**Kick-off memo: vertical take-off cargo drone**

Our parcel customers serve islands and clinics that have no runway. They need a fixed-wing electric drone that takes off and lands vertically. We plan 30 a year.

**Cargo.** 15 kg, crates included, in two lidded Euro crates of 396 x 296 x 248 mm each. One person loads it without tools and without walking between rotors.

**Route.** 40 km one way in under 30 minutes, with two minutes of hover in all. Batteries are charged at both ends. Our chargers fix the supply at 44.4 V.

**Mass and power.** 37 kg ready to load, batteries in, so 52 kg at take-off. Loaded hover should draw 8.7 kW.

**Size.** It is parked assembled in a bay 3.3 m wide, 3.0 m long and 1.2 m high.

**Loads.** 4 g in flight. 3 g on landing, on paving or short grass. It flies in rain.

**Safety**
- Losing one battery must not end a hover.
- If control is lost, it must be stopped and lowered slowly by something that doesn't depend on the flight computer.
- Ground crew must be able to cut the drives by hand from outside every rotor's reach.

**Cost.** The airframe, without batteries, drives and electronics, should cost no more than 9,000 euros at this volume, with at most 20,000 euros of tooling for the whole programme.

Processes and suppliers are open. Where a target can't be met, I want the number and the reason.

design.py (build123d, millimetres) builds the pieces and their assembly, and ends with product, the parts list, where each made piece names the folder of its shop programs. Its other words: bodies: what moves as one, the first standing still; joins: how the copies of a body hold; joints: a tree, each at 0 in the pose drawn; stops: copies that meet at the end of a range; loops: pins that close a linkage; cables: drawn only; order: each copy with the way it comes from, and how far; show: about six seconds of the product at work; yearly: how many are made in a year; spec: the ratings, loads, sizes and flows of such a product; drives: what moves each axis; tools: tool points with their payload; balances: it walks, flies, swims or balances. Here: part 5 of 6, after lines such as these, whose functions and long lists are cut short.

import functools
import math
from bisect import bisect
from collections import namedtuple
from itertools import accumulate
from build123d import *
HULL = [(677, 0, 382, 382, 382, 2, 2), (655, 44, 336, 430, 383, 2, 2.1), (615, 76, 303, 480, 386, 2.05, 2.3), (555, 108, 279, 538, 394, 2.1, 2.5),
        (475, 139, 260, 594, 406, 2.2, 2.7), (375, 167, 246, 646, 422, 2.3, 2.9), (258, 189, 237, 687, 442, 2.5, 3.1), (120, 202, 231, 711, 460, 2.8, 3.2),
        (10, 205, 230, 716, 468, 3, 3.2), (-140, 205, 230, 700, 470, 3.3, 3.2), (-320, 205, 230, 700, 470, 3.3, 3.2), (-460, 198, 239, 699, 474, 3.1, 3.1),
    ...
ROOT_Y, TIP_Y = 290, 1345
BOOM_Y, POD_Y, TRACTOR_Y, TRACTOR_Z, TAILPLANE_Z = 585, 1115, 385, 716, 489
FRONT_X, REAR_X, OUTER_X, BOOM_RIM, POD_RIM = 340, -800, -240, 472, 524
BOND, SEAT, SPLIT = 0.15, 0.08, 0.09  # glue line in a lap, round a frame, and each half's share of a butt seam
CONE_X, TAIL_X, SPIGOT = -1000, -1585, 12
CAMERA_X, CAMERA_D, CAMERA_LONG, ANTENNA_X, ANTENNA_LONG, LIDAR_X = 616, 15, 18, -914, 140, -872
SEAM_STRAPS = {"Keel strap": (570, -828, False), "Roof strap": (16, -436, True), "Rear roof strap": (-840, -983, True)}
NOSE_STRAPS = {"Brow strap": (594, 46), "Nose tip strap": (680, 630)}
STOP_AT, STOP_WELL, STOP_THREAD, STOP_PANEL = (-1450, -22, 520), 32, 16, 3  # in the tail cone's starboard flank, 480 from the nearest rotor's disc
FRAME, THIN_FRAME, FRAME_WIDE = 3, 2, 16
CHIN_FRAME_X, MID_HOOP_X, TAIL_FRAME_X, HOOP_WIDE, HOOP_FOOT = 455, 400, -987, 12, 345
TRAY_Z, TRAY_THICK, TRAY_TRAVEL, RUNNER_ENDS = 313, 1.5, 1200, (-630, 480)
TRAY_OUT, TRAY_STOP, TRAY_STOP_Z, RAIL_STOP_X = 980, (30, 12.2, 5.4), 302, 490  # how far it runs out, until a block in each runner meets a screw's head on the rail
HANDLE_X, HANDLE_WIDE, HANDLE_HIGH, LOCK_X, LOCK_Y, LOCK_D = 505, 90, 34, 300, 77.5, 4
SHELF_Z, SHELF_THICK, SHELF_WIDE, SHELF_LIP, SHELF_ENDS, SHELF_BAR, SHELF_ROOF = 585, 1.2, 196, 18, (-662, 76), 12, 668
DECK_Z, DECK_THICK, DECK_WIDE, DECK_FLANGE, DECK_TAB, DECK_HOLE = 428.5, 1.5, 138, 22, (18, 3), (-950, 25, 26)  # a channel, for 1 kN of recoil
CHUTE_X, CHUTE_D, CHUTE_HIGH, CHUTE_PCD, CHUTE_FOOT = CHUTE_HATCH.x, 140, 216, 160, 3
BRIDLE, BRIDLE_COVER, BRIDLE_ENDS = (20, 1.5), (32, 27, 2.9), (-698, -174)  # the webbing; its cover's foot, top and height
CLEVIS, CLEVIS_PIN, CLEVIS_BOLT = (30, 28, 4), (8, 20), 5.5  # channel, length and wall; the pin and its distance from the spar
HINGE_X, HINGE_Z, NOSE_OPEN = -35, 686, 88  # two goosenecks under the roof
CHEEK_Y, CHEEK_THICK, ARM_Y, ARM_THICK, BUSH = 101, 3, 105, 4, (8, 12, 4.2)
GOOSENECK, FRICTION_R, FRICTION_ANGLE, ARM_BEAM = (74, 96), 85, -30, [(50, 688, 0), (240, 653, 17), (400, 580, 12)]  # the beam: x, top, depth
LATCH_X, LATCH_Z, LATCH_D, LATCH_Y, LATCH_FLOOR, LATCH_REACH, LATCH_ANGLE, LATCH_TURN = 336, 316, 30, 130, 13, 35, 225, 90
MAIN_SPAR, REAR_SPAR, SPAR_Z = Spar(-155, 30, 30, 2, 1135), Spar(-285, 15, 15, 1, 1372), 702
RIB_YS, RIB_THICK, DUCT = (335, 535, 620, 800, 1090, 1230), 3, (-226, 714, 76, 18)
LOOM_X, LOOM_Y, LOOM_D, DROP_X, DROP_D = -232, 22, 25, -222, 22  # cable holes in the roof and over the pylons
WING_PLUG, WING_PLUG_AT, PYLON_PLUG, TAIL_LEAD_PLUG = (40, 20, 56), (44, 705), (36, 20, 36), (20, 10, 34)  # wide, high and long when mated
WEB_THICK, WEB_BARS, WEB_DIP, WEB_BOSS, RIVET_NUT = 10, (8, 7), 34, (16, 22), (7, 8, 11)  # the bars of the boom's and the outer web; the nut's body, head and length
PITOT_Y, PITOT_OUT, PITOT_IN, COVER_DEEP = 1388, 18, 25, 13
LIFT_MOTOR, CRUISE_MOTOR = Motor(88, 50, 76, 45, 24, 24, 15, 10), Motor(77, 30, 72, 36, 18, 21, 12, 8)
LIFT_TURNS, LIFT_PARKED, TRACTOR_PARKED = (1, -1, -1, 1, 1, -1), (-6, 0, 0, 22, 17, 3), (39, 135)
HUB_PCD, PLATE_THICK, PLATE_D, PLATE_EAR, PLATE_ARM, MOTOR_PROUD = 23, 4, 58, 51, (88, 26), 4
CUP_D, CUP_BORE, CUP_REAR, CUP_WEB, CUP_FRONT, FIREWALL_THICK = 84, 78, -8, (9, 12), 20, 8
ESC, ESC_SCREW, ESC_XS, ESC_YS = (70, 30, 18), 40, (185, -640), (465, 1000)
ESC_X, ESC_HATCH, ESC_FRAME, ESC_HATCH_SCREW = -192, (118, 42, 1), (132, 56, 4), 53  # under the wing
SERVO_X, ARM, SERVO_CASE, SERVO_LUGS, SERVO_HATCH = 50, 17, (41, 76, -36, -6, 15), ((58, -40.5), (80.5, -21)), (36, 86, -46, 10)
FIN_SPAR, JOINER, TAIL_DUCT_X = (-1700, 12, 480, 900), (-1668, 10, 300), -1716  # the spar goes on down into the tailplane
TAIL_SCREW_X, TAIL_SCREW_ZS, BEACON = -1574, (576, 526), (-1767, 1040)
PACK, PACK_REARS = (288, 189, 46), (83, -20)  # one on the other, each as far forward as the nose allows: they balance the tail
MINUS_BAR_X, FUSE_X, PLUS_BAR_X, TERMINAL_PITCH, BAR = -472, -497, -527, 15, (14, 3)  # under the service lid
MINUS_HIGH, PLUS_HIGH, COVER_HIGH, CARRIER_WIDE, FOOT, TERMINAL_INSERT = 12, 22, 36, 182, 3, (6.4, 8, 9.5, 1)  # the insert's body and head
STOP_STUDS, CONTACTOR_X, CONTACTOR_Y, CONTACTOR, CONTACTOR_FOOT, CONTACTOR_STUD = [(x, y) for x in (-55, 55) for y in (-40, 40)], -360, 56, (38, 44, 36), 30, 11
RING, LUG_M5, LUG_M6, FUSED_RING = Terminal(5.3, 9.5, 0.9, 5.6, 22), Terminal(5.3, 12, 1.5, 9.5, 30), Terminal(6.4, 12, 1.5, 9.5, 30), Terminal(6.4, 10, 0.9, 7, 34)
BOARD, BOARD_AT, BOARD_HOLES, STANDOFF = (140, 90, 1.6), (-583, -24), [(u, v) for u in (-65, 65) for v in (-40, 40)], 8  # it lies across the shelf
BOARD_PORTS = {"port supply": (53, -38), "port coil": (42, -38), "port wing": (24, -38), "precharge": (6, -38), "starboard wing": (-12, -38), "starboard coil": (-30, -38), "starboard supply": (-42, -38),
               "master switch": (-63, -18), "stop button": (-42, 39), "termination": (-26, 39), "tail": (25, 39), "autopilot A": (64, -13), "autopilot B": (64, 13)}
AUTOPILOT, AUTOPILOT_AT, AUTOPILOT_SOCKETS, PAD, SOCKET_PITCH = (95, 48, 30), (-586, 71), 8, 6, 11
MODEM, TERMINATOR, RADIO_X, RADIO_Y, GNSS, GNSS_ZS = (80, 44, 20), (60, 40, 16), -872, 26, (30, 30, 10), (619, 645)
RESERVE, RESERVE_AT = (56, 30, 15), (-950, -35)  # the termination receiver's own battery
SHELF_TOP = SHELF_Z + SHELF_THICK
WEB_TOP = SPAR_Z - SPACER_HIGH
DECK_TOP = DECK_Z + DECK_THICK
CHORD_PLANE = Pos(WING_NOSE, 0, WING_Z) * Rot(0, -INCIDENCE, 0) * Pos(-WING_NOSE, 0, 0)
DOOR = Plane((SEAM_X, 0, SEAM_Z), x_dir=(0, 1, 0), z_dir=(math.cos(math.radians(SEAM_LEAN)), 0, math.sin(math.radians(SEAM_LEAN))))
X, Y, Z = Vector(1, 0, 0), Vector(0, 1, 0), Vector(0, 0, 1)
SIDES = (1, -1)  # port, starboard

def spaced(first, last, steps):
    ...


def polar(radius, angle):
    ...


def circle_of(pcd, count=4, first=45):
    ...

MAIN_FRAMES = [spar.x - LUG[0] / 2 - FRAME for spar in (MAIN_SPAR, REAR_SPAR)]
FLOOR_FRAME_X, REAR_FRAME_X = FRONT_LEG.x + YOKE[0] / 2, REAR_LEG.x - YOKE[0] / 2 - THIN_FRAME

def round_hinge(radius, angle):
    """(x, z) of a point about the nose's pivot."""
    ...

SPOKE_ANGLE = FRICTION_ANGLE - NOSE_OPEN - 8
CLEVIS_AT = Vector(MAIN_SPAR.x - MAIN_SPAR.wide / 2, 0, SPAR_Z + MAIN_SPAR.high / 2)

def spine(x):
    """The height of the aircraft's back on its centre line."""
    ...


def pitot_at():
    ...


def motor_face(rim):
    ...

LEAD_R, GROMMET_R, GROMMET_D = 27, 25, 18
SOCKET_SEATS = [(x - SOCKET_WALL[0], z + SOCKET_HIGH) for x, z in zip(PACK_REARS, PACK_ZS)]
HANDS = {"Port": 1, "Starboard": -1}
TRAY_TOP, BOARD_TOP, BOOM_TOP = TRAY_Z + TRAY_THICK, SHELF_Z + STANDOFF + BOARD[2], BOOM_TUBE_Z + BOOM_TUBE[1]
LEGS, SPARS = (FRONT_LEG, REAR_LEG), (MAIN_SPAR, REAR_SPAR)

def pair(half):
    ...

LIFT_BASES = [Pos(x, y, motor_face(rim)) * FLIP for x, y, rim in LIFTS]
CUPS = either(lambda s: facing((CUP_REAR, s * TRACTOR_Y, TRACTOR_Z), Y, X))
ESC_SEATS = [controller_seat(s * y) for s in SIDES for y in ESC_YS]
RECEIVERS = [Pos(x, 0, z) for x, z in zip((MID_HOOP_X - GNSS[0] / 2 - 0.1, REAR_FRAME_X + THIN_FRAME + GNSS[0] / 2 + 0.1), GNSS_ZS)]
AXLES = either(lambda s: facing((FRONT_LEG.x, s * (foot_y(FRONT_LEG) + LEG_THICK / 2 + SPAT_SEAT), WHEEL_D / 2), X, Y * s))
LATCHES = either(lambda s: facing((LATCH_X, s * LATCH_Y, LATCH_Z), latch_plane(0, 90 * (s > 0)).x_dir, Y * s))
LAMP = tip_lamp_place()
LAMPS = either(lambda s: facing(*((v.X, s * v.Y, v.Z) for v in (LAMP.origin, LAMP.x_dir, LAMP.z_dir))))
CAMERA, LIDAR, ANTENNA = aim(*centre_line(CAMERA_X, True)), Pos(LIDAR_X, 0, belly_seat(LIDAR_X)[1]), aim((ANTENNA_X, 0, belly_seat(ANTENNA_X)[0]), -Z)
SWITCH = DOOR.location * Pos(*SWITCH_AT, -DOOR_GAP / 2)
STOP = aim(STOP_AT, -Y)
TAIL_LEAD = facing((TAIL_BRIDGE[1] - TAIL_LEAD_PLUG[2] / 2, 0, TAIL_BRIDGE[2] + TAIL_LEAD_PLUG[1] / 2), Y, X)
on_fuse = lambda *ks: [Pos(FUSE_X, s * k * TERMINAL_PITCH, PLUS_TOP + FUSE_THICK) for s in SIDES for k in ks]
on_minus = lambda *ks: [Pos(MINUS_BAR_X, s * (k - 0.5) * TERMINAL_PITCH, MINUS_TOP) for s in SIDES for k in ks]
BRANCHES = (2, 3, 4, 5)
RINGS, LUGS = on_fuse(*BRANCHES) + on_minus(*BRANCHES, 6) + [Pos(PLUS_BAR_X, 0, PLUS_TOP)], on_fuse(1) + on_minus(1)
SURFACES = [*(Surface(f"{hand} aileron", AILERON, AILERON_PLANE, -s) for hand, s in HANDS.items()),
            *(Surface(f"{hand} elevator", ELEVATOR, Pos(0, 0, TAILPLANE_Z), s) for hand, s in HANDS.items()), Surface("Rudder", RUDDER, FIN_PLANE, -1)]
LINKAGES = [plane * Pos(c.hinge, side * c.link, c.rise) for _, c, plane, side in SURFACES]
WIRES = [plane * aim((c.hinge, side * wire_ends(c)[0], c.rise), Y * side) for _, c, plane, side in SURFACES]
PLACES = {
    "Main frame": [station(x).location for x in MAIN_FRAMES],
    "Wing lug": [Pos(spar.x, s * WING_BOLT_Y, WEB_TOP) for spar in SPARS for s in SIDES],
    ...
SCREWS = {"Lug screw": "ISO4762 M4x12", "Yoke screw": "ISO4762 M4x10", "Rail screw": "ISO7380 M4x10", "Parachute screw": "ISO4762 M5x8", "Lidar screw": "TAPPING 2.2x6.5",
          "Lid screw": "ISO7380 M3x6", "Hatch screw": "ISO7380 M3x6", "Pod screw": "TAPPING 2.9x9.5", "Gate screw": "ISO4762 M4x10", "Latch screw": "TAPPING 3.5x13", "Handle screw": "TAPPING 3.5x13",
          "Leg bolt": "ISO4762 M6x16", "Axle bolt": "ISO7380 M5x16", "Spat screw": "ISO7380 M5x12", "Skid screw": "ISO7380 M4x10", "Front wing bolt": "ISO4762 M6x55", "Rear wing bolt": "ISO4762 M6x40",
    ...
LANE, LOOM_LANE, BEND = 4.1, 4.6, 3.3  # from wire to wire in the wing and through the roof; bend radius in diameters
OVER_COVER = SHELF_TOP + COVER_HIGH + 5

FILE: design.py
def cable(d, colour, points, side=1, on_nose=0):
    """A cable along straight runs, rounded at each corner. Its first on_nose points move with the nose."""
    points = [Vector(x, side * y, z) for x, y, z in points]
    ways = [(b - a).normalized() for a, b in zip(points, points[1:])]
    through = [(0, points[0], ways[0])]
    for k, (at, a, b) in enumerate(zip(points[1:], ways, ways[1:]), 1):
        back = max(BEND * d * math.tan(math.radians(a.get_angle(b)) / 2), d)
        through += [(k, at - a * back, a), (k, at + b * back, b)]
    through.append((len(ways), points[-1], ways[-1]))
    return {"d": d, "finish": f"{colour} rubber", "through": [["nose" if k < on_nose else "airframe", [round(v, 2) for v in at], [round(v, 3) for v in way]] for k, at, way in through]}


def board_port(name, beside=0):
    u, v = BOARD_PORTS[name]
    return BOARD_AT[0] - v, BOARD_AT[1] + u + beside, BOARD_TOP


def socket_of(at, count, k, top):
    """Inside the k-th socket of a case, from the rear."""
    return at[0] + (k - (count - 1) / 2) * SOCKET_PITCH, at[1], top - 4


def autopilot_port(name):
    sockets = ("modem", "lidar", "trigger", "board B", "rear receiver", "board A", "nose receiver", "camera")
    return socket_of(AUTOPILOT_AT, AUTOPILOT_SOCKETS, sockets.index(name), SHELF_TOP + PAD + AUTOPILOT[2])


def crimp(place, terminal, *further):
    """The end of a terminal's barrel, and points so much further along it."""
    return [tuple((place * Pos(terminal.long + d, 0, terminal.barrel / 2)).position) for d in (0, *further)]


def arch(start, z, *rest):
    """Straight up from a terminal, along at that height, and straight down onto the last point."""
    return [start, (*start[:2], z), *((x, y, z) for x, y in rest[:-1]), (*rest[-1][:2], z), rest[-1]]


def roof_loom(side):
    """From the fuses, the minus bar and the board, three by three up through the roof into the wing's socket."""
    feeds = [(4, colour, crimp(place, RING, ahead)) for k in BRANCHES for colour, place, ahead in (("black", on_minus(k)[0], 16), ("red", on_fuse(k)[0], 29))]
    x, y, z = board_port("port wing" if side > 0 else "starboard wing")
    cables = []
    for n, (d, colour, run) in enumerate([(5, "grey", [(x, side * y, z)]), *feeds]):
        column, row = (v - 1 for v in divmod(n, 3))
        x, y, low, high = LOOM_X + column * LOOM_LANE, LOOM_Y + row * LOOM_LANE, SHELF_ROOF - 8 - column * LOOM_LANE, WING_PLUG_AT[1] + WING_PLUG[1] / 2 - row * LOOM_LANE
        ahead = (CONTACTOR_X - 50, run[-1][1]) if n else (MINUS_BAR_X, TERMINAL_PITCH)
        cables.append(cable(d, colour, [*run, (*run[-1][:2], low), (*ahead, low), (CONTACTOR_X + 30, y, low), (x, y, low), (x, y, high), (x, WING_PLUG_AT[0], high)], side))
    return cables


def from_wing_plug(column, row):
    return [(LOOM_X + (column - 2) * LANE, WING_PLUG_AT[0] + WING_PLUG[2], DUCT[1] - (row - 1) * LANE)]


def at_level(run, *spots):
    return run + [(x, y, run[-1][2]) for x, y in spots]


def servo_lead(k):
    return (LINKAGES[k] * Pos(SERVO_CASE[1], SURFACES[k].side * (SERVO_CASE[2] + 4), -3)).position


def wing_harness(side):
    """The controllers' CAN leads are spliced at the wing's plug. Each pylon has a connector under the wing."""
    cables, half, drop_y, esc_z = [], ESC[0] / 2, -WEB_THICK / 2 - 2.5, ESC_SEATS[0].position.Z + ESC[2] - 5
    socket, plug = WEB_TOP - WEB_DIP, WEB_TOP - WEB_DIP + PYLON_PLUG[2]
    for column in (1, 2, 3, 4):  # outer, rear and front lift controllers, cruise controller
        for row, (d, colour) in enumerate(((4, "red"), (4, "black"), (2.5, "grey"))):
            run = from_wing_plug(column, row)
            x, esc_x = run[-1][0], ESC_X + 8 * (1 - row)
            if column == 4:
                run = at_level(run, (x, 345)) + [(esc_x, ESC_YS[0] - half - 25, esc_z), (esc_x, ESC_YS[0] - half, esc_z)]
            elif column == 1:
                run = at_level(run, (x, 630), (-198, 780), (-198, 880)) + [(esc_x, ESC_YS[1] - half - 25, esc_z), (esc_x, ESC_YS[1] - half, esc_z)]
            else:
                way, esc = (1, ESC_XS[0]) if column == 3 else (-1, ESC_XS[1])
                x_down, z = DROP_X + way * (2 + 4 * row), BOOM_TOP + 5.5 + LANE * row
                run = at_level(run, (x, 400), (x_down, 515), (x_down, BOOM_Y)) + [(x_down, BOOM_Y, plug)]
                cables.append(cable(d, colour, [(x_down, BOOM_Y + drop_y, socket), (x_down, BOOM_Y + drop_y, z), (esc - way * half, BOOM_Y + drop_y, z)], side))
            cables.append(cable(d, colour, run, side))
    for k, colour in enumerate(("blue", "yellow", "white")):  # the motors' phases
        u, v = polar(PLATE_D / 2 + 4.5, 41 + 7.5 * k)
        for way, esc, motor in zip(SIDES, ESC_XS, (FRONT_X, REAR_X)):
            y, z = BOOM_Y + 2.5 + LANE * k, BOOM_TOP + 9
            cables.append(cable(4, colour, [(esc + way * half, y, z), (esc + way * (half + 22), y, z), (motor - way * 70, y + 10, z - 6), (motor - way * u, BOOM_Y + v, z - 24),
                                              (motor - way * u, BOOM_Y + v, motor_face(BOOM_RIM))], side))
        x, y, z, foot, esc_x = DROP_X + LANE * (1 - k), POD_Y + drop_y, DUCT[1] - LANE * (k - 1), motor_face(POD_RIM), ESC_X - LANE * k
        cables += [cable(4, colour, [(esc_x, ESC_YS[1] + half, esc_z), (esc_x, ESC_YS[1] + half + 12, esc_z), (x, RIB_YS[4] - 6, z), (x, POD_Y, z), (x, POD_Y, plug)], side),
                   cable(4, colour, [(x, y, socket), (x, y, foot + 45), (OUTER_X + u, POD_Y - v, foot + 13), (OUTER_X + u, POD_Y - v, foot)], side)]
        (dy, dz), x, y, over = polar(2.4, 90 + 120 * k), ESC_X + LANE * (k - 1), ESC_YS[0] + half + 24 - LANE * k, SPAR_Z + MAIN_SPAR.high + 2.5
        cables.append(cable(4, colour, [(x, ESC_YS[0] + half, esc_z - 2), (x, y, esc_z - 2), (x, y, over), (MAIN_SPAR.x + 32, y, over), (MAIN_SPAR.x + 36 - LANE * k, TRACTOR_Y + 30, 731 + dz),
                                          *((x, TRACTOR_Y + dy, TRACTOR_Z + z + dz) for x, z in ((-100, 14.5), (-46, 14.5), (-22, LEAD_R), (CUP_WEB[1], LEAD_R)))], side))
    small = lambda row, *spots: at_level(from_wing_plug(0, row), (LOOM_X - 2 * LANE, 630), *spots)
    servo = servo_lead(0)
    past_servo = [(-212, 780), (-212, 950), (-240, 1010), (-240, TIP_Y + 15)]
    lamp, probe = LAMP.origin, pitot_at() - X * PITOT_IN
    runs = [small(2, (-212, 780), (-212, 830)) + [(-212, servo.Y, servo.Z + 0.8), tuple(servo)],
            small(1.33, *past_servo[:-1], (-240, REAR_SPAR.reach + 6)) + [tuple(lamp - LAMP.z_dir * 45), tuple(lamp)],
            small(0.67, *past_servo) + [tuple(probe - X * 25), tuple(probe)]]
    return cables + [cable(2.5, "black", run, side) for run in runs]


def past_chute(start, lane, side):
    z = SHELF_TOP + 52 - 3 * lane
    return [start, (*start[:2], z), (REAR_FRAME_X - 13, start[1], z), (CHUTE_X + 40, side * 88, z - 25), (CHUTE_X - 48, side * 88, z - 45)]


def tail_harness():
    """One lead from the board to the plug in the tail's joint; beyond the socket it branches."""
    plug, socket = ((TAIL_LEAD * Pos(0, 0, d)).position for d in (TAIL_LEAD_PLUG[2], 0))
    trunk = cable(5, "grey", past_chute(board_port("tail"), 0, -1) + [(CONE_X, -20, plug.Z), (plug.X + 60, 0, plug.Z), tuple(plug)])

    def aft(lane, side=-1):
        y, z = side * (2 + lane), socket.Z + 1.5 * (2 - lane)
        return [(socket.X, y, z), (socket.X - 30, y, z), (FIN_SPAR[0] + 40, side * 12, z + 1.5 * (2 - lane)), (FIN_SPAR[0] - 6, side * 12, z + 1.5 * (2 - lane))]

    def up_fin(run, y):
        x = TAIL_DUCT_X - 10
        return run + [(x, y, run[-1][2]), (x, y, 630)]

    runs = [up_fin(aft(1), -2)[:-1] + [(TAIL_DUCT_X - 10, servo_lead(4).Y, servo_lead(4).Z), tuple(servo_lead(4))],
            up_fin(aft(0), 2) + [(TAIL_DUCT_X - 10, 2, 735), (-1760, 0, 765), (-1760, 0, 910), (BEACON[0], 0, 960), (BEACON[0], 0, BEACON[1] - 20)],
            aft(2) + [(-1880, 0, HULL[-1][4]), (HULL[-1][0] + 5, 0, HULL[-1][4])]]
    for k, s in enumerate(SIDES, 2):
        at, x = servo_lead(k), JOINER[0] - JOINER[1] / 2 - 2.5
        runs.append(aft(k + 1, s)[:-1] + [(FIN_SPAR[0], s * 12, 535), (TAIL_DUCT_X, s * 8, 520), (TAIL_DUCT_X, s * 7, TAILPLANE_Z), (TAIL_DUCT_X, s * 120, TAILPLANE_Z),
                                          (x, s * 180, at.Z), (x, at.Y, at.Z), tuple(at)])
    return [trunk, *(cable(2, "black", run) for run in runs)]


def from_nose(start, side, end):
    """Along a hinge arm and round its gooseneck, so that it only twists at the pivot as the nose opens."""
    y, beside = ARM_Y + ARM_THICK / 2, ARM_Y + ARM_THICK + 17
    under = [(x, y, z - deep - 2.5) for x, z, deep in ARM_BEAM[:0:-1]]
    neck = [(x, y, z) for angle in spaced(-18, SPOKE_ANGLE - 8, 6) for x, z in [round_hinge(GOOSENECK[1] + 4, angle)]]
    on_nose = [*start, (MID_HOOP_X - 45, y - 6, under[0][2] + 18), under[1], *neck, (HINGE_X - 38, beside - 8, HINGE_Z - 34), (HINGE_X - 6, beside - 8, HINGE_Z - 12)]
    return cable(2.5, "black", [*on_nose, (HINGE_X - 6, beside + 12, HINGE_Z - 12), (HINGE_X - 70, beside + 2, 655), (MAIN_FRAMES[0] + 10, beside + 2, 640), (MAIN_FRAMES[1] - 20, beside + 2, 640), (end[0], beside + 2, 640),
                                (end[0], side * end[1], 640), (end[0], side * end[1], end[2])], side, len(on_nose))


def power_harness(side):
    """One pack's half of the supply, drawn to port. The lower pack feeds the port contactor."""
    hand, (seat, level) = "port" if side > 0 else "starboard", SOCKET_SEATS[SIDES.index(side)]
    pole = lambda y: [(x, y, level) for x in (seat - 14, PACK_REARS[1] - 70)]
    port = lambda name, beside=0: [(x, side * y, z) for x, y, z in [board_port(f"{hand} {name}", beside)]][0]
    onto = lambda end, z: [(*end[:2], z), end]
    (to_pack, to_bar), feed, back = PLACES["Pole lug"][::2], crimp(PLACES["Feed terminal"][0], FUSED_RING, 10), crimp(on_minus(6)[0], RING, 12)
    coil = (CONTACTOR_X - 12, CONTACTOR_Y + CONTACTOR[1] / 2, SHELF_TOP + 24)
    return [cable(8, "red", pole(8) + crimp(to_pack, LUG_M6, 40)[::-1], side),
            cable(8, "red", crimp(to_bar, LUG_M6, 22) + crimp(on_fuse(1)[0], LUG_M5, 20)[::-1], side),
            cable(8, "black", pole(-8) + crimp(on_minus(1)[0], LUG_M5, 225)[::-1], side),
            cable(2.5, "red", [*feed, (MINUS_BAR_X, *feed[-1][1:]), *onto(port("supply", 2), OVER_COVER + 1)], side),
            cable(2.5, "black", [*back, (*back[-1][:2], OVER_COVER + 4), (MINUS_BAR_X, back[-1][1], OVER_COVER + 4), *onto(port("supply", -2), OVER_COVER + 4)], side),
            cable(2.5, "black", [coil, (coil[0], coil[1] + 14, coil[2]), (coil[0] - 60, coil[1] + 14, OVER_COVER - 2), (MINUS_BAR_X, coil[1] + 14, OVER_COVER - 2), *onto(port("coil"), OVER_COVER - 2)], side)]


def bridle():
    """Aramid webbing for 12 kN, from the canopy's soft link under the lid, along the back and down round the clevis's pin."""
    pin, start = CLEVIS_AT - X * CLEVIS_PIN[1], CHUTE_X + CHUTE_D / 2 - 6
    on_back = [(x, 0, spine(x) + BOND + BRIDLE[1] / 2) for x in spaced(start, pin.X - 14, 14)]
    run = [(start, 0, DECK_TOP + CHUTE_HIGH - 8), *on_back, (pin.X - CLEVIS_PIN[0] / 2 - BRIDLE[1] / 2, 0, pin.Z)]
    return {**cable(BRIDLE[1], "white", run), "finish": "white fabric"}


def fuselage_harness():
    (hole_x, hole_y, _), stop, down_to = DECK_HOLE, (STOP * Pos(0, 0, -24)).position, lambda at: [(*at[:2], at[2] + 40), at]
    modem, receiver = (functools.partial(socket_of, (RADIO_X, s * RADIO_Y), count, top=DECK_TOP + case[2]) for s, count, case in ((1, 2, MODEM), (-1, 3, TERMINATOR)))
    switch, receivers = (SWITCH * Pos(0, 0, -18)).position, [at.position + Z * GNSS[2] / 2 for at in RECEIVERS]
    lidar, antenna, camera = LIDAR.position + Z * 16, ANTENNA.position + Z * 22, (CAMERA * Pos(0, 0, -CAMERA_LONG)).position
    precharge = crimp(RINGS[-1], RING, 55)
    runs = [*(arch(board_port(f"autopilot {k}"), OVER_COVER + 4, autopilot_port(f"board {k}")) for k in "AB"),
            [tuple(switch), tuple(switch - DOOR.z_dir * 20), (MAIN_FRAMES[0] + 30, -128, 600), (MAIN_FRAMES[1] - 30, -128, 600), (-440, -110, OVER_COVER),
             (*board_port("master switch")[:2], OVER_COVER), board_port("master switch")],
            past_chute(board_port("stop button"), 2, -1) + [(CONE_X, -20, stop.Z + 15), (stop.X + 60, stop.Y, stop.Z), tuple(stop + X * (STOP_THREAD / 2 - 0.3))],
            past_chute(board_port("termination"), 4, -1) + down_to(receiver(2)),
            past_chute(autopilot_port("trigger"), 0, 1) + [(RADIO_X + 10, 30, DECK_TOP + 100), *down_to(receiver(1))],
            arch(receiver(0), DECK_TOP + 35, (*RESERVE_AT, DECK_TOP + RESERVE[2])),
            past_chute(autopilot_port("modem"), 2, 1) + down_to(modem(1)),
            past_chute(autopilot_port("lidar"), 1, 1) + [(hole_x, hole_y - 5, DECK_Z + 50), (hole_x, hole_y - 5, DECK_Z - 40), *down_to(tuple(lidar))],
            [(RADIO_X - MODEM[0] / 2, RADIO_Y, DECK_TOP + 10), (hole_x + 5, RADIO_Y, DECK_TOP + 10), (hole_x + 5, RADIO_Y, DECK_Z - 30), *down_to(tuple(antenna))],
            [(RADIO_X + TERMINATOR[0] / 2, -RADIO_Y, DECK_TOP + 8), (CHUTE_X - math.sqrt((CHUTE_D / 2) ** 2 - RADIO_Y ** 2), -RADIO_Y, DECK_TOP + 8)],
            [tuple(receivers[1] + X * GNSS[0] / 2), (BOARD_AT[0] - 15, 0, receivers[1].Z), (*autopilot_port("rear receiver")[:2], receivers[1].Z), autopilot_port("rear receiver")]]
    side_face = receivers[0] + Y * GNSS[1] / 2
    return [from_nose([tuple(camera), tuple(camera + (camera - CAMERA.position)), (MID_HOOP_X + 35, 95, 540), (MID_HOOP_X - 5, ARM_Y - 3, 552)], 1, autopilot_port("camera")),
            from_nose([tuple(side_face), tuple(side_face + Y * 14 - Z * 2), (MID_HOOP_X - 4, 48, 616), (MID_HOOP_X - 4, ARM_Y - 3, 585)], -1, autopilot_port("nose receiver")),
            cable(2.5, "red", precharge[:1] + arch(precharge[1], OVER_COVER + 8, (MINUS_BAR_X, 0), board_port("precharge"))), *(cable(2.5, "black", run) for run in runs), bridle()]


# ================================================================ the product
RED, WHITE, BLACK = "#d81e14 paint", "white paint", "black paint"
AL, HARD_AL, SHEET_AL, PROFILE_AL = "aluminium 6061-T6", "aluminium 7075-T6", "aluminium 5052-H32", "aluminium 6063-T6"


def every(*names):
    """All copies of those pieces."""
    return [f"{name}-{k + 1}" for name in names for k in range(len(PLACES.get(name, [0])))]


def share(name, k, of=2):
    """The k-th of so many equal shares of a piece's copies."""
    each = len(every(name)) // of
    return every(name)[k * each:(k + 1) * each]


def shares(names, k, of=2):
    return [copy for name in names for copy in share(name, k, of)]


def both(*names):
    return [f"{hand} {name}" for name in names for hand in HANDS]


def made(material, finish, *names):
    return {name: {"folder": name.lower().replace(" ", "_"), "material": material, "finish": finish} for name in names}


def bought(what, finish, grams, material, **more):
    return {"bought": what, "finish": finish, "grams": grams, "material": material, **more}


def tapped(d, spots, z0, z1, male=False):
    return [{"male": male, "d": d, "pitch": {3: 0.5, 4: 0.7, 5: 0.8, 6: 1, 16: 1}[d], "from": [x, y, z0], "to": [x, y, z1]} for x, y in spots]

def motor_pieces(kind, what, motor, grams, bell):
    return {f"{kind} stator": bought(what, "black anodised aluminium", 0.38 * grams, "steel", threads=tapped(4, circle_of(motor.base_pcd), 0, 6.5)),
            f"{kind} winding": bought(what, "copper", 0.25 * grams, "copper"), f"{kind} bearing": bought(what, "steel", 0.01 * grams, "steel"),
            f"{kind} bell": bought(what, bell, 0.35 * grams, "aluminium", threads=tapped(3, circle_of(HUB_PCD), motor.high, motor.high - 7))}


SERVO, WHEEL = "brushless wing servo 8 V 2 A, 2.5 N m, steel gears 250:1, magnetic sensor", "wheel 56 x 16 with plain bearing"
PACK_NAME = "hard-case LiPo pack 12s1p 44.4 V 22 Ah, 15C (330 A), with protection, balancer and thermistor"
ESC_NAME = "brushless motor controller 12s, 100 A, CAN, potted"
WING_PLUG_NAME, PYLON_PLUG_NAME = "latching connector, 8 poles 75 A and 9 signal", "latching connector, 4 poles 75 A and 6 signal"
TAIL_PLUG_NAME = "latching connector, 11 poles 3 A"
PIECES = {
    **made("ABS", RED, *both("side", "nose", "upper skin", "lower skin")),
    **made("ABS", "black plastic", "Controller frame", *(f"Rib {n + 1}" for n in range(len(RIB_YS)))),
    **made("PA12", RED, "Parachute lid", "Service lid", "Belly panel", "Tail cone", "Tail pod", "Fin", "Rudder", "Rudder cover", "Nacelle", "Rear bridle cover", "Front bridle cover",
           *both("wing root", "wing tip", "aileron", "aileron cover", "aileron bay", "tailplane", "elevator", "elevator cover", "spinner")),
    **made("PA12", WHITE, "Boom pylon", "Front pod", "Rear pod", "Outer pod"),
    **made("PA12", "black plastic", "Latch knob", "Service rim", "Belly rim", "Camera mount", "Handle", "Tray stop", "Skid", "Pack stop", "Pack gate", "Power carrier", "Fuse cover",
           "Loom saddle", "Chin blister", *both("latch cup", "keeper", "spat", "rail guide")),
    **made("resin", "clear", *both("tip lens")),
    **made(AL, "aluminium", "Main frame", "Floor frame", "Chin frame", "Rear frame", "Tail frame", "Door frame", "Door hoop", "Nose hoop", "Keel", "Wing lug", "Main spar", "Rear spar", "Main spacer", "Rear spacer",
           "Spar doubler", "Root rib", "Boom tube", "Clevis", "Boom web", "Outer web", "Nacelle web", "Firewall", "Motor cup", "Backplate", "Link", "Hinge cheek", "Hinge arm"),
    **made(AL, "black anodised aluminium", "Tray", "Motor plate", "Clamp plate"),
    **made(HARD_AL, "aluminium", "Yoke"), **made(HARD_AL, BLACK, "Front leg", "Rear leg"),
    **made(PROFILE_AL, "black anodised aluminium", *both("rail", "runner")), **made(SHEET_AL, "aluminium", "Shelf", "Pack cradle", "Deck"), **made(SHEET_AL, RED, "Controller hatch"),
    **made("stainless steel 304", "stainless steel", "Latch hook", "Aileron wire", "Elevator wire", "Rudder wire"), **made("stainless steel 303", "stainless steel", "Axle", "Hinge bush"),
    **made("copper", "copper", "Plus bar", "Minus bar"), **made("foam", "black foam", "Gasket", "Autopilot pad"), **made("rubber", "black rubber", "Sole"), **made("FR4", "green", "Power board"),
    **{name: {"bought": size} for name, size in {**SCREWS, "Catch pin": "ISO2338 5x24", "Lid insert": "INSERT M3x4", "Hatch insert": "INSERT M3x4",
                                                 "Tail insert": "INSERT M4x6", "Runner rivet": "RIVET 3x3", "Cradle rivet": "RIVET 3x2.55", "Keel pin": "ISO2338 6x28", "Clevis pin": "ISO2338 8x30", "Clevis nut": "CLINCH M5",
                                                 "Contactor stud": "STUD M4x10", "Contactor nut": "ISO10511 M4", "Pole nut": "ISO7040 M6",
                                                 "Gate nut": "CLINCH M4", "Deck nut": "CLINCH M5", "Carrier stud": "STUD M3x10", "Controller stud": "STUD M3x8",
                                                 "Hinge stud": "STUD M5x20", "Friction washer": "NYLON M5", "Hinge washer": "ISO7089 M5", "Hinge nut": "ISO7040 M5",
                                                 "Carrier nut": "ISO10511 M3", "Controller nut": "ISO10511 M3", "Standoff": "STANDOFF M3x8", "Antenna nut": "ISO4035 M6",
                                                 "Switch nut": "ISO4035 M6x0.75"}.items()},
    "Latch washer": bought("large washer ISO 7093, 4.3 x 12 x 1", "stainless steel", 0.8, "stainless steel"),
    "Link pin": bought("coiled spring pin ISO 8750 3 x 8, 3.25 across when free", "stainless steel", 0.3, "stainless steel"),
    "Disc spring": bought("disc spring 10 x 5.2 x 0.4, free height 0.7, 190 N at 0.5", "stainless steel", 0.2, "stainless spring steel 301", flexible=True),
    **motor_pieces("Lift", "brushless outrunner motor 88 mm, 130 rpm/V, 44 V, 3.2 kW peak, with Hall sensor", LIFT_MOTOR, 620, "black anodised aluminium"),
    **motor_pieces("Cruise", "brushless outrunner motor 77 mm, 190 rpm/V, 44 V, 2.4 kW peak", CRUISE_MOTOR, 380, "black anodised aluminium"),
    "Right-hand rotor": bought("carbon propeller 29 x 9.5, right-hand", "black plastic", 100, "carbon fibre"),
    "Left-hand rotor": bought("carbon propeller 29 x 9.5, left-hand", "black plastic", 100, "carbon fibre"),
    "Port tractor": bought("propeller 16 x 14, right-hand", "grey plastic", 52, "PA6-GF30"),
    "Starboard tractor": bought("propeller 16 x 14, left-hand", "grey plastic", 52, "PA6-GF30"),
    "Boom controller": bought(ESC_NAME, "black anodised aluminium", 85, "aluminium"), "Wing controller": bought(ESC_NAME + ", fins on the base", "black anodised aluminium", 90, "aluminium"),
    "Hinge bearing": bought("plain bearing 2 x 3.5 x 4", "bronze", 0.2, "sintered bronze"), "Horn bearing": bought("plain bearing 3 x 4.5 x 3", "bronze", 0.2, "sintered bronze"),
    "Rivet nut": bought("blind rivet nut M5, small countersunk head", "zinc steel", 1.6, "steel", set=True, threads=tapped(5, [(0, 0)], 0, RIVET_NUT[2])),
    **dict.fromkeys(both("wing core"), bought("two-part rigid PU pour foam, 32 kg/m3", "cream foam", 190, "foam")),
    **dict.fromkeys(both("glide"), bought("edge clip strip in UHMW-PE, 0.5 thick, for 1.5 sheet", "black plastic", 11, "HDPE")),
    **{name: bought("extruded ABS strip 24 x 1, cut to length", "black plastic", grams, "ABS") for name, grams in zip([*SEAM_STRAPS, *NOSE_STRAPS], (35, 11, 4, 15, 4))},
    "Lid seal": bought("closed-cell EPDM foam tape 1.5 thick", "black foam", 2, "foam"), "Well cover": bought("self-adhesive film disc 18", "#d81e14 plastic", 0.1, "PVC"),
    "Servo case": bought(SERVO, "black anodised aluminium", 42, "aluminium"), "Servo output": bought(SERVO, "aluminium", 4, "aluminium"),
    "Wheel hub": bought(WHEEL, "black plastic", 18, "acetal (POM)"), "Tyre": bought(WHEEL, "black rubber", 12, "rubber"),
    "Fin spar": bought("carbon tube 12 x 10", "black plastic", 21, "carbon fibre"), "Tailplane joiner": bought("carbon tube 10 x 8", "black plastic", 26, "carbon fibre"),
    "Pack": bought(PACK_NAME, "black plastic", 5340, "lithium polymer cells"), "Pack grip": bought(PACK_NAME, "red plastic", 10, "PA6"),
    "Pack socket": bought("keyed two-pole blind-mate battery socket 300 A, contacts floating 1.5 mm", "red plastic", 45, "PA6"),
    "Main fuse": bought("MIDI fuse 200 A 58 V", "purple plastic", 4, "copper"), "Branch fuse": bought("MIDI fuse 60 A 58 V", "yellow plastic", 4, "copper"),
    "Contactor": bought("sealed contactor 300 A 72 V, coil 48 V 0.08 A", "black plastic", 190, "PA6", threads=tapped(6, pair(CONTACTOR_STUD), CONTACTOR[2], CONTACTOR[2] + 12, True)),
    "Ring terminal": bought("insulated ring terminal M5, to 6 mm2", "yellow plastic", 1.3, "copper"), "Bar lug": bought("tube lug M5, 25 mm2", "tin", 6, "copper"),
    "Pole lug": bought("tube lug M6, 25 mm2", "tin", 6, "copper"), "Feed terminal": bought("ring terminal M6 with sealed 10 A 58 V fuse", "red plastic", 3, "copper"),
    "Terminal insert": bought("headed heat-set insert M5 x 9.5", "brass", 1.2, "brass", threads=tapped(5, [(0, 0)], 0, -TERMINAL_INSERT[2])),
    "Terminal screw": bought("button head screw M5 x 12 with captive spring and plain washers", "zinc steel", 3.6, "steel", threads=tapped(5, [(0, 0)], 0, -10, True)),
    **{f"{where} {half}": bought(what, finish, grams, "PA6") for where, what, grams in (("Wing", WING_PLUG_NAME, 22), ("Pylon", PYLON_PLUG_NAME, 10), ("Tail", TAIL_PLUG_NAME, 3))
       for half, finish in (("socket", "black plastic"), ("plug", "dark grey plastic"))},
    "Autopilot": bought("autopilot 5 V 3 W with three inertial units, CAN and PWM", "dark grey plastic", 110, "aluminium"),
    "Radio modem": bought("radio modem 2.4 GHz 5 V 3 W", "dark grey plastic", 65, "aluminium"),
    "Termination receiver": bought("flight termination receiver 7.4 V with watchdog, charger, two break contacts and igniter output", "dark grey plastic", 35, "ABS"),
    "Reserve battery": bought("LiPo battery 2s 7.4 V 1 Ah, with protection and thermistor", "black plastic", 48, "lithium polymer cells"),
    "Stop button": bought("latching stop button 16 mm, two break contacts 60 V 1 A, IP65", "red plastic", 14, "PA6", threads=tapped(STOP_THREAD, [(0, 0)], 0, -10, True)),
    "Button nut": bought("panel nut M16 x 1", "black plastic", 1, "PA6", threads=tapped(STOP_THREAD, [(0, 0)], 0, 4)),
    "Satellite receiver": bought("GNSS receiver with patch antenna, 5 V", "black plastic", 16, "ABS"),
    "Lidar": bought("laser altimeter 5 V", "black plastic", 15, "ABS"), "Camera": bought("bullet camera 5 V", "black plastic", 8, "aluminium"),
    "Antenna": bought("rod antenna 2.4 GHz with M6 stud", "black plastic", 22, "ABS", threads=[{"male": True, "d": 6, "pitch": 1, "from": [0, 0, -4], "to": [0, 0, -22]}]),
    "Pitot probe": bought("pitot-static probe with air data sensor, 5 V", "aluminium", 8, "aluminium"),
    "Pitot cover": bought("pitot cover for a 6 mm probe", "red plastic", 1, "PP"), "Key ring": bought("split ring 28 mm", "stainless steel", 1.3, "stainless steel"),
    "Streamer": bought("warning streamer", "red plastic", 3, "PVC"),
    "Tip lamp": bought("LED navigation light 12 V 0.5 W", "white plastic", 1, "PC"), "Beacon": bought("LED beacon 12 V 1 W", "clear", 2, "PC"),
    "Tail light": bought("LED tail light 12 V 0.5 W", "clear", 2, "PC"),
    "Parachute": bought("ballistic parachute for 60 kg, in its canister", "dark grey plastic", 1500, "carbon fibre"),
    "Master switch": bought("two-pole locking toggle switch 60 V 5 A", "black plastic", 6, "PA6", threads=[{"male": True, "d": 6, "pitch": 0.75, "from": [0, 0, -THIN_FRAME], "to": [0, 0, 6]}]),
    "Latch spring": bought("wave washer 11.4 x 20, free height 1.5, 25 N at 0.6", "stainless steel", 0.3, "stainless spring steel 301", flexible=True),
    "Grommet": bought("grommet for an 18 mm hole in 8 mm plate", "black rubber", 1, "rubber"),
    "Lock pin": bought("detent pin 4 x 13 with ring", "stainless steel", 7, "stainless steel"),
    "Crate": bought("Euro crate 400 x 300 with hinged lid", "#f0690f plastic", 1400, "PP", prop=True),
    "Cross strap": bought("webbing strap 25 mm with cam buckle, 1.2 m", "black fabric", 42, "fabric"),
    "Long strap": bought("webbing strap 25 mm with cam buckle, 2.5 m", "red fabric", 65, "fabric"),
}

LIFT_NAMES = [f"{hand.lower()} {where} rotor" for where in ("front", "rear", "outer") for hand in HANDS]
ROTORS = [f"{'Right' if turn < 0 else 'Left'}-hand rotor-{LIFT_TURNS[:k + 1].count(turn)}" for k, turn in enumerate(LIFT_TURNS)]
WIRE_COPIES = every("Aileron wire", "Elevator wire", "Rudder wire")
MOUNTS = every(*both("aileron bay", "tailplane"), "Fin")
BODIES = {"airframe": [], "nose": every(*both("nose", "latch cup"), *NOSE_STRAPS, "Door hoop", "Nose hoop", "Hinge arm", "Camera mount", "Camera", "Latch spring") + ["Satellite receiver-1"],
          "tray": every("Tray", *both("runner"), "Runner rivet", "Tray stop", "Tray stop screw", "Handle", "Handle screw", "Crate", "Cross strap", "Long strap"), "lock pin": ["Lock pin-1"]}
JOINTS, LOOPS, DRIVES = [], [], []


def hinge(name, parts, at, axis, on="airframe", **more):
    BODIES[name] = parts
    JOINTS.append({"name": name, "type": "hinge", "on": on, "moves": name, "at": list(at), "axis": list(axis), **more})


def drive(joint, by, rated, peak, speed):
    DRIVES.append({"joint": joint, "by": by, "rated": rated, "peak": peak, "speed": speed})


for k, name in enumerate(LIFT_NAMES):
    hinge(name, [f"Lift bell-{k + 1}", ROTORS[k], f"Clamp plate-{k + 1}", *share("Rotor screw", k, 6)], LIFT_BASES[k].position, -Z * LIFT_TURNS[k])
    drive(name, [f"Lift stator-{k + 1}", f"Lift bell-{k + 1}"], 3.7, 6.5, 4600 * 6)
for k, (hand, s) in enumerate(HANDS.items()):
    name = hand.lower()
    hinge(f"{name} tractor", [*every(f"{hand} tractor", f"{hand} spinner"), f"Clamp plate-{k + 7}", *shares(("Cruise bell", "Backplate", "Tractor screw", "Spinner screw"), k)], CUPS[k].position, X * s)
    drive(f"{name} tractor", shares(("Cruise stator", "Cruise bell"), k), 1.8, 3, 7500 * 6)
    hinge(f"{name} wheel", shares(("Wheel hub", "Tyre"), k), AXLES[k].position, Y)
    hinge(f"{name} latch", shares(("Latch knob", "Latch hook", "Latch washer", "Latch screw"), k), LATCHES[k].position, Y, "nose", range=[0, LATCH_TURN], holds_by=shares(("Latch spring", "Latch knob"), k))
for k, (surface, at) in enumerate(zip(SURFACES, LINKAGES)):
    name, axis, spot = surface.name.lower(), Plane(at).y_dir, lambda x, z: (at * Pos(x, 0, z)).position
    hinge(name, every(surface.name) + shares(("Hinge bearing", "Horn bearing"), k, 5), spot(0, 0), axis, range=list(surface.control.travel))
    hinge(f"{name} servo", [f"Servo output-{k + 1}"], spot(SERVO_X, 0), axis)
    hinge(f"{name} link", shares(("Link", "Link pin"), k, 5), spot(SERVO_X, ARM), axis, f"{name} servo")
    LOOPS.append({"between": [f"{name} link", name], "at": list(spot(0, ARM)), "axis": list(axis)})
    drive(name, shares(("Servo case", "Servo output"), k, 5), 2, 2.5, 400)
UNLATCHED, UNLOCKED = {f"{hand.lower()} latch": LATCH_TURN for hand in HANDS}, 11
JOINTS[:0] = [{"name": "nose", "type": "hinge", "on": "airframe", "moves": "nose", "at": [HINGE_X, 0, HINGE_Z], "axis": [0, -1, 0], "range": [0, NOSE_OPEN], "after": UNLATCHED,
               "holds_by": ["Friction washer-2", "Hinge arm-1"]},
              {"name": "tray", "type": "slide", "on": "airframe", "moves": "tray", "at": [0, 0, TRAY_Z], "axis": [1, 0, 0], "range": [0, TRAY_OUT],
               "after": {**UNLATCHED, "nose": NOSE_OPEN, "lock pin": UNLOCKED}},
              {"name": "lock pin", "type": "slide", "on": "tray", "moves": "lock pin", "at": [LOCK_X, LOCK_Y, TRAY_TOP], "axis": [0, 0, 1], "range": [0, 15], "comes_out": True, "holds_by": "hand",
               "after": {**UNLATCHED, "nose": NOSE_OPEN}}]


def join(how, first, second):
    return [[a, b, how] for a in first for b in second]


def join_in_turn(how, first, second):
    return [[a, b, how] for a, b in zip(first, second)]


FRAMES, RIBS = every("Main frame", "Floor frame", "Chin frame", "Rear frame"), [f"Rib {n + 1}" for n in range(len(RIB_YS))]
JOINS = [*join("glue", FRAMES + every("Tail frame", "Door frame", "Service rim", "Belly rim", "Tail cone"), every(*both("side"))), *join("glue", every(*both("rail")), FRAMES),
         *join("glue", every(*both("side")), every(*SEAM_STRAPS, "Chin blister")), *join("glue", every(*both("nose")), every(*NOSE_STRAPS)), ["Service rim-1", "Lid seal-1", "glue"],
         *join("glue", ["Keel-1"], every("Main frame")), *(item for k in range(2) for item in join("glue", share("Yoke", k), share("Keel pin", k))), ["Shelf-1", "Pack cradle-1", "glue"],
         ["Clevis-1", "Clevis pin-1", "glue"], *join("glue", ["Main spar-1"], every("Main spacer", "Spar doubler", "Root rib")), *join("glue", ["Rear spar-1"], every("Rear spacer", "Root rib")),
         *(item for k, surface in enumerate(SURFACES) for item in join("glue", every(surface.name), shares(("Hinge bearing", "Horn bearing"), k, 5))),
         *join_in_turn("glue", every("Wing socket", "Pylon socket", "Tail socket"), every("Loom saddle", "Boom web", "Outer web", "Tail pod")),
         *(item for k in range(2) for item in join("stake", share("Boom tube", k), share("Rivet nut", k))),
         *join("glue", ["Deck-1"], every("Rear frame", "Tail frame")), ["Door frame-1", "Gasket-1", "glue"], *join("glue", ["Shelf-1"], every("Main frame", "Rear frame")),
         *join("glue", every("Hinge cheek"), ["Door frame-1", "Main frame-1"]), *join("glue", every("Hinge arm", *both("nose")), every("Door hoop", "Nose hoop")),
         *join("glue", every(*both("nose"), "Camera"), ["Camera mount-1"]), *join("glue", ["Tray-1"], every(*both("runner"))),
         *join_in_turn("glue", every(*(f"Port {name}" for name in ("side", "nose", "wing root", "tailplane"))), every(*(f"Starboard {name}" for name in ("side", "nose", "wing root", "tailplane")))),
         *join("glue", ["Fin spar-1"], every("Fin", "Tail pod", *both("tailplane"))), *join("glue", ["Tail pod-1"], every("Fin", "Tail light", *both("tailplane"))), ["Beacon-1", "Fin-1", "glue"],
         *join("glue", ["Tailplane joiner-1"], every(*both("tailplane"))), *join_in_turn("glue", WIRE_COPIES, MOUNTS),
         # stuck on with foam tape, which peels for a change
         *join("glue", ["Deck-1"], every("Radio modem", "Termination receiver", "Reserve battery")), *join("glue", ["Autopilot pad-1"], every("Shelf", "Autopilot")),
         *join("glue", ["Rear bridle cover-1"], every("Service lid", *both("side"))), *join("glue", ["Front bridle cover-1"], every(*both("wing root"))),
         *join_in_turn("glue", every("Well cover"), [f"{hand} {name}-1" for name in ("wing root", "upper skin", "upper skin") for hand in HANDS for _ in SPARS]),
         *join_in_turn("glue", every("Satellite receiver"), every("Nose hoop", "Rear frame")),
         *join("tie", every("Cross strap", "Long strap"), ["Tray-1"]),  # threaded through the tray's slots and drawn tight in a cam buckle
         ["Parachute lid-1", "Parachute-1", "snap"], *join_in_turn("snap", every("Grommet"), every("Firewall")),
         *(item for k in range(5) for item in join("press", share("Link", k, 5), share("Link pin", k, 5))),
         # self-clinching: the sheet flows into a groove under the head
         *join("press", ["Shelf-1"], every("Carrier stud", "Contactor stud", "Standoff")), *join("press", ["Pack cradle-1"], every("Gate nut")),
         *join("press", ["Deck-1"], every("Deck nut")), *join("press", ["Clevis-1"], every("Clevis nut")),
         *(item for k in range(2) for item in join("press", share("Hinge cheek", k), share("Hinge stud", k))),
         *(item for k in range(4) for item in join("press", share("Controller hatch", k, 4), share("Controller stud", k, 4))),
         # knurled inserts, melted in
         *join("press", ["Power carrier-1"], every("Terminal insert")), *join("press", ["Tail pod-1"], every("Tail insert")),
         *join("press", ["Service rim-1"], share("Lid insert", 0)), *join("press", ["Belly rim-1"], share("Lid insert", 1)),
         *(item for k in range(4) for item in join("press", share("Controller frame", k, 4), share("Hatch insert", k, 4)))]
for k, hand in enumerate(HANDS):
    one = lambda *names: [f"{name}-{k + 1}" if name[0].isupper() else f"{hand} {name}-1" for name in names]
    JOINS += [*join("glue", one("upper skin", "lower skin"), one(*RIBS, "wing core", "wing root", "wing tip", "aileron bay", "Nacelle")), *join("glue", ["Main spar-1"], one(*RIBS[:-1], "wing core", "wing root")),
              *join("glue", ["Rear spar-1"], one("wing root", "wing tip", "aileron bay", RIBS[-1])), *join("glue", one("wing tip"), one("tip lens", "Tip lamp", "Pitot probe")),
              *join("glue", one("Boom pylon"), one("Boom tube", "Boom web")), *join("glue", one("lower skin"), share("Controller frame", k)),
              *join_in_turn("glue", one("upper skin", "Outer pod", "Sole", "keeper", "latch cup", "Catch pin"), one("lower skin", "Outer web", "Skid", "side", "nose", "keeper")),
              *join_in_turn("glue", one("rail guide", "Loom saddle", "Root rib"), one("rail", "side", "wing root")), *join("clamp", one("glide"), one("rail")),
              *join("press", one("Pitot cover"), one("Pitot probe")),  # pushed on by hand, and pulled off by its streamer before flight
              *join("linked", one("Key ring"), one("Pitot cover", "Streamer"))]


def put(names, way, travel=None):
    """Straight in from that way; without travel, way is a list of moves from the place outward."""
    moves = {"from": [round(v, 5) for v in way], "travel": travel} if travel else {"path": [list(move) for move in way]}
    return {"put": every(names) if isinstance(names, str) else list(names), **moves}


def drive_in(name, *part, sunk=0):
    """Screws, pins and inserts, each along its own axis; those that lie alike go in one step."""
    steps = {}
    for copy in share(name, *part) if part else every(name):
        way = Plane(PLACES[name][int(copy.rpartition("-")[2]) - 1]).z_dir
        steps.setdefault(tuple(round(v, 5) + 0.0 for v in way), []).append(copy)
    return [put(names, way, 6 + sunk + (float(SCREWS[name].rpartition("x")[2]) if name in SCREWS else 16)) for way, names in steps.items()]


def group(name, first, steps, way, travel=None):
    """Built aside, then put in as one."""
    return [{"group": name, "steps": [{"put": every(first) if isinstance(first, str) else first}, *steps]}, put([f"@{name}"], way, travel)]


def hang_surface(k):
    """The middle bearing goes in through the gap for the hinge's lug."""
    plane, outward, (first, last, middle) = Plane(LINKAGES[k]), Plane(WIRES[k]).z_dir, share("Hinge bearing", k, 5)
    bearings = [put([first], -outward, 8), put([last], outward, 8), put([middle], [Plane(PLACES["Hinge bearing"][3 * k + 2]).z_dir * 5, plane.x_dir * 30]), *drive_in("Horn bearing", k, 5)]
    return [*group(f"surface {k + 1}", SURFACES[k].name, bearings, -plane.x_dir, 60), put([WIRE_COPIES[k]], -outward, 480)]


def fit_servo(k):
    up = Plane(LINKAGES[k]).z_dir
    return [put(shares(("Servo case", "Servo output"), k, 5), up, 40), put(share("Link", k, 5), up, 20), *drive_in("Link pin", k, 5)]


def cover_servo(k):
    return [put(f"{SURFACES[k].name} cover", Plane(LINKAGES[k]).z_dir, 40), *drive_in("Servo screw", k, 5)]


def lift_drive(k):
    nth = lambda *names: shares(names, k, 6)
    return [*group(f"lift motor {k + 1}", nth("Lift stator", "Lift winding", "Lift bearing", "Lift bell"), [put(nth("Motor plate"), Z, 10), *drive_in("Lift motor screw", k, 6)], -Z, 70),
            *drive_in("Plate screw", k, 6), put([ROTORS[k]], -Z, 20), put([f"Clamp plate-{k + 1}"], -Z, 10), *drive_in("Rotor screw", k, 6)]


def hinge_side(k, out):
    """A cheek with its studs, and the arm between its washers."""
    nth = lambda *names: shares(names, k)
    inner, outer = nth("Friction washer")
    return [put(nth("Hinge stud"), -out, 25), put([*nth("Hinge bush"), inner], out, 20), put(nth("Hinge arm"), out, 20), put([outer], out, 15),
            *(put(nth(name), out, 15) for name in ("Hinge washer", "Disc spring", "Hinge nut"))]


def wing_controller(k):
    nth, up = lambda *names: shares(names, k, 4), Plane(ESC_SEATS[k]).z_dir
    return [*group(f"controller {k + 1}", nth("Controller hatch"), [put(nth("Controller stud"), -up, 10), put(nth("Wing controller"), up, 12), put(nth("Controller nut"), up, 8)], -up, 30),
            *drive_in("Hatch screw", k, 4)]


def wire_bar(minus):
    """The terminals and screws of the minus bar, or those of the plus bar and its fuses."""
    pick = lambda *names: [copy for name in names for copy, at in zip(every(name), PLACES[name]) if (round(at.position.X) == MINUS_BAR_X) == minus]
    return [put(pick("Ring terminal", "Bar lug"), Z, 30), put(pick("Terminal screw"), Z, 30)]


def pylon_connector(k):
    return [put(share(name, k, 4), Z, 60) for name in ("Pylon socket", "Pylon plug")]


def each_side(steps):
    return [step for k, (hand, s) in enumerate(HANDS.items()) for step in steps(k, hand, Y * s, lambda *names: shares(names, k))]


CHORD_UP, SPACERS = Plane(CHORD_PLANE).z_dir, ("Main spacer", "Rear spacer")
THREAD_ARM = [-DOOR.z_dir * 3, Vector(-9, 0, -13), Vector(-188, 0, 22), Vector(-180, 0, 82)]  # the beam goes through the door frame's window from behind
ORDER = [
    {"put": ["Main frame-2"]}, put(every(*both("rail")), X, 400), put(["Main frame-1"], X, 700), put("Keel", X, 800), put("Wing lug", Z, 30), *drive_in("Lug screw"),
    *(step for k, way in enumerate(SIDES) for step in group(f"yoke {k + 1}", share("Yoke", k), [put(share("Keel pin", k), -X * way, 20)], [X * way * 16, -Z * 20])),
    *drive_in("Rail screw"), put("Floor frame", X, 320), put("Rear frame", -X, 30), *drive_in("Yoke screw"), put("Chin frame", X, 50),
    put(every(*both("glide")), X, 1200), put(every(*both("rail guide")), X, 25), *(put(name, Z if top else -Z, 10) for name, (_, _, top) in list(SEAM_STRAPS.items())[:2]),
    *group("deck", "Deck", [put("Deck nut", -Z, 10), put(every("Radio modem", "Termination receiver", "Reserve battery"), Z, 10), put("Tail frame", -X, 10)], -X, 20),
    *group("door", "Door frame", [
        put("Master switch", -DOOR.z_dir, 25), put("Switch nut", DOOR.z_dir, 20), put("Gasket", DOOR.z_dir, 10),
        *each_side(lambda k, hand, out, nth: group(f"{hand} hinge", nth("Hinge cheek"), hinge_side(k, out), THREAD_ARM)),
        put("Door hoop", [DOOR.y_dir * 32, X * 420 + Z * 20])], X, 20),
    put("Port side", Y, 220), put("Rear roof strap", -Y, 220), *group("cone", "Tail cone", [put("Stop button", -Y, 50), put("Button nut", [Y * 28, -X * 170])], -Y, 220),
    *(step for k, name in enumerate(("Service rim", "Belly rim")) for step in group(name.lower(), name, drive_in("Lid insert", k) + [put("Lid seal", Z, 10)] * (k == 0), -Y, 260)),
    put("Starboard side", -Y, 220), *drive_in("Cone screw"), put("Chin blister", -Z, 10),
    put("Parachute", Z, 280), *drive_in("Parachute screw"), put("Parachute lid", Z, 50),
    *group("belly", "Belly panel", [put("Lidar", Z, 30), *drive_in("Lidar screw"), put("Antenna", -Z, 30), put("Antenna nut", Z, 12)], -Z, 50), *drive_in("Lid screw", 1),
    *each_side(lambda k, hand, out, nth: [
        *group(f"{hand} keeper", f"{hand} keeper", drive_in("Catch pin", k), [Z * 80, out * 120]),
        *(put(nth(leg), [out * 50 - Z * dip, out * 100 - Z]) for leg, dip in (("Front leg", 9.5), ("Rear leg", 5))),
        *group(f"{hand} wheel", f"{hand} spat", [put(nth("Wheel hub", "Tyre"), -Z, 50), put(nth("Axle"), -out, 30), *drive_in("Spat screw", k)], out, 20), *drive_in("Axle bolt", k),
        *group(f"{hand} skid", nth("Skid"), [put(nth("Sole"), -Z, 10)], -Z, 25), *drive_in("Skid screw", k)]),
    *drive_in("Leg bolt"),
    *group("shelf", "Shelf", [
        put(every("Carrier stud", "Contactor stud", "Standoff"), -Z, 14), *group("cradle", "Pack cradle", [put("Gate nut", -Z, 10)], Z, 20), *drive_in("Cradle rivet"),
        *group("sockets", "Pack stop", [put("Pack socket", -X, 20), *drive_in("Socket screw")], Z, 15),
        *group("carrier", "Power carrier", drive_in("Terminal insert"), Z, 15), *drive_in("Carrier nut"),
        put("Minus bar", Z, 30), *wire_bar(True), put("Plus bar", Z, 20), put(every("Main fuse", "Branch fuse"), Z, 20), *wire_bar(False),
        put("Fuse cover", Z, 20), *drive_in("Cover screw"), put("Contactor", Z, 15), *drive_in("Contactor nut"), put("Pole lug", Z, 15), put("Feed terminal", Z, 15), *drive_in("Pole nut"),
        put("Power board", Z, 10), *drive_in("Board screw"), put("Autopilot pad", Z, 10), put("Autopilot", Z, 10)], X, 960),
    put(["Satellite receiver-2"], [X * 40, Z * 60]), put("Service lid", Z, 20), *drive_in("Lid screw", 0),
    *(put(shares(("Pack", "Pack grip"), k), X, 420) for k in range(2)), put("Pack gate", X, 30), *drive_in("Gate screw"),
    *group("tray", "Tray", [put(every(*both("runner")), -Z, 10), *drive_in("Runner rivet"), put("Tray stop", -Z, 15), *drive_in("Tray stop screw"), put("Handle", Z, 10), *drive_in("Handle screw"), put("Crate", Z, 10),
                            {"put": every("Cross strap"), "in_place": "tied"}, {"put": ["Long strap-1"], "in_place": "tied"}], X, TRAY_TRAVEL), *drive_in("Rail stop screw"), put("Lock pin", Z, 15),
    put("Nose hoop", X, 20), put(["Satellite receiver-1"], Z, 20), put("Brow strap", Z, 10),
    *each_side(lambda k, hand, out, nth: group(f"{hand} nose", f"{hand} nose", [
        put(f"{hand} latch cup", -out, 40), put(nth("Latch spring"), out, 30), put(nth("Latch knob"), out, 40), put(nth("Latch hook"), -out, 10), put(nth("Latch washer"), -out, 10),
        *drive_in("Latch screw", k), *([put(every("Camera mount", "Nose tip strap"), -out, 40), put("Camera", Plane(CAMERA).z_dir, 25)] if k == 0 else [])],
        [out * 6.5, out * 10 + X * 20 + Z * 15, out * 210])),
    put("Loom saddle", Z, 10), put("Wing socket", Z, 10), *drive_in("Wing plug"),
    *group("wing", "Main spar", [
        put("Spar doubler", Y, 1370), *group("clevis", "Clevis", [*drive_in("Clevis nut"), put("Clevis pin", Y, 32)], -X, 10), *drive_in("Clevis bolt", sunk=MAIN_SPAR.wide),
        *each_side(lambda k, hand, out, nth: [*group(f"{hand} root", f"{hand} wing root", [put(nth("Root rib"), -Z, 70)], out, 1200),
                                              put(nth(RIBS[0]), out, 850), put(nth("Nacelle web"), X, 10), *drive_in("Nacelle bolt", k, sunk=MAIN_SPAR.wide),
                                              *(put(nth(rib), out, 650) for rib in RIBS[1:-1])]),
        put(["Rear spar-1"], Y, 2800),
        *each_side(lambda k, hand, out, nth: [
            put(nth(RIBS[-1]), out, 160), *group(f"{hand} aileron", [MOUNTS[k]], hang_surface(k), Z, 50), *fit_servo(k),
            *group(f"{hand} lower skin", f"{hand} lower skin", [step for n in (2 * k, 2 * k + 1) for step in group(
                f"frame {n + 1}", share("Controller frame", n, 4), drive_in("Hatch insert", n, 4), Z, 20)], -CHORD_UP, 40),
            put(f"{hand} upper skin", CHORD_UP, 50), {"put": every(f"{hand} wing core"), "in_place": "poured"}, *cover_servo(k), *wing_controller(2 * k), *wing_controller(2 * k + 1),
            *group(f"{hand} tip", f"{hand} wing tip", [put(nth("Tip lamp"), Plane(LAMPS[k]).z_dir, 10), put(f"{hand} tip lens", Plane(LAMPS[k]).z_dir, 20), put(nth("Pitot probe"), X, 40)], out, 40),
            put(nth("Nacelle"), X, 100), put(nth("Firewall"), X, 10), *drive_in("Firewall screw", k), *drive_in("Grommet", k),
            *group(f"{hand} cruise motor", nth("Cruise stator", "Cruise winding", "Cruise bearing", "Cruise bell"), [put(nth("Motor cup"), -X, 20), *drive_in("Cruise motor screw", k)], X, 20), *drive_in("Cup screw", k)]),
        put(every(*SPACERS), -Z, 50)], Z, 60),
    *drive_in("Front wing bolt"), *drive_in("Rear wing bolt"),
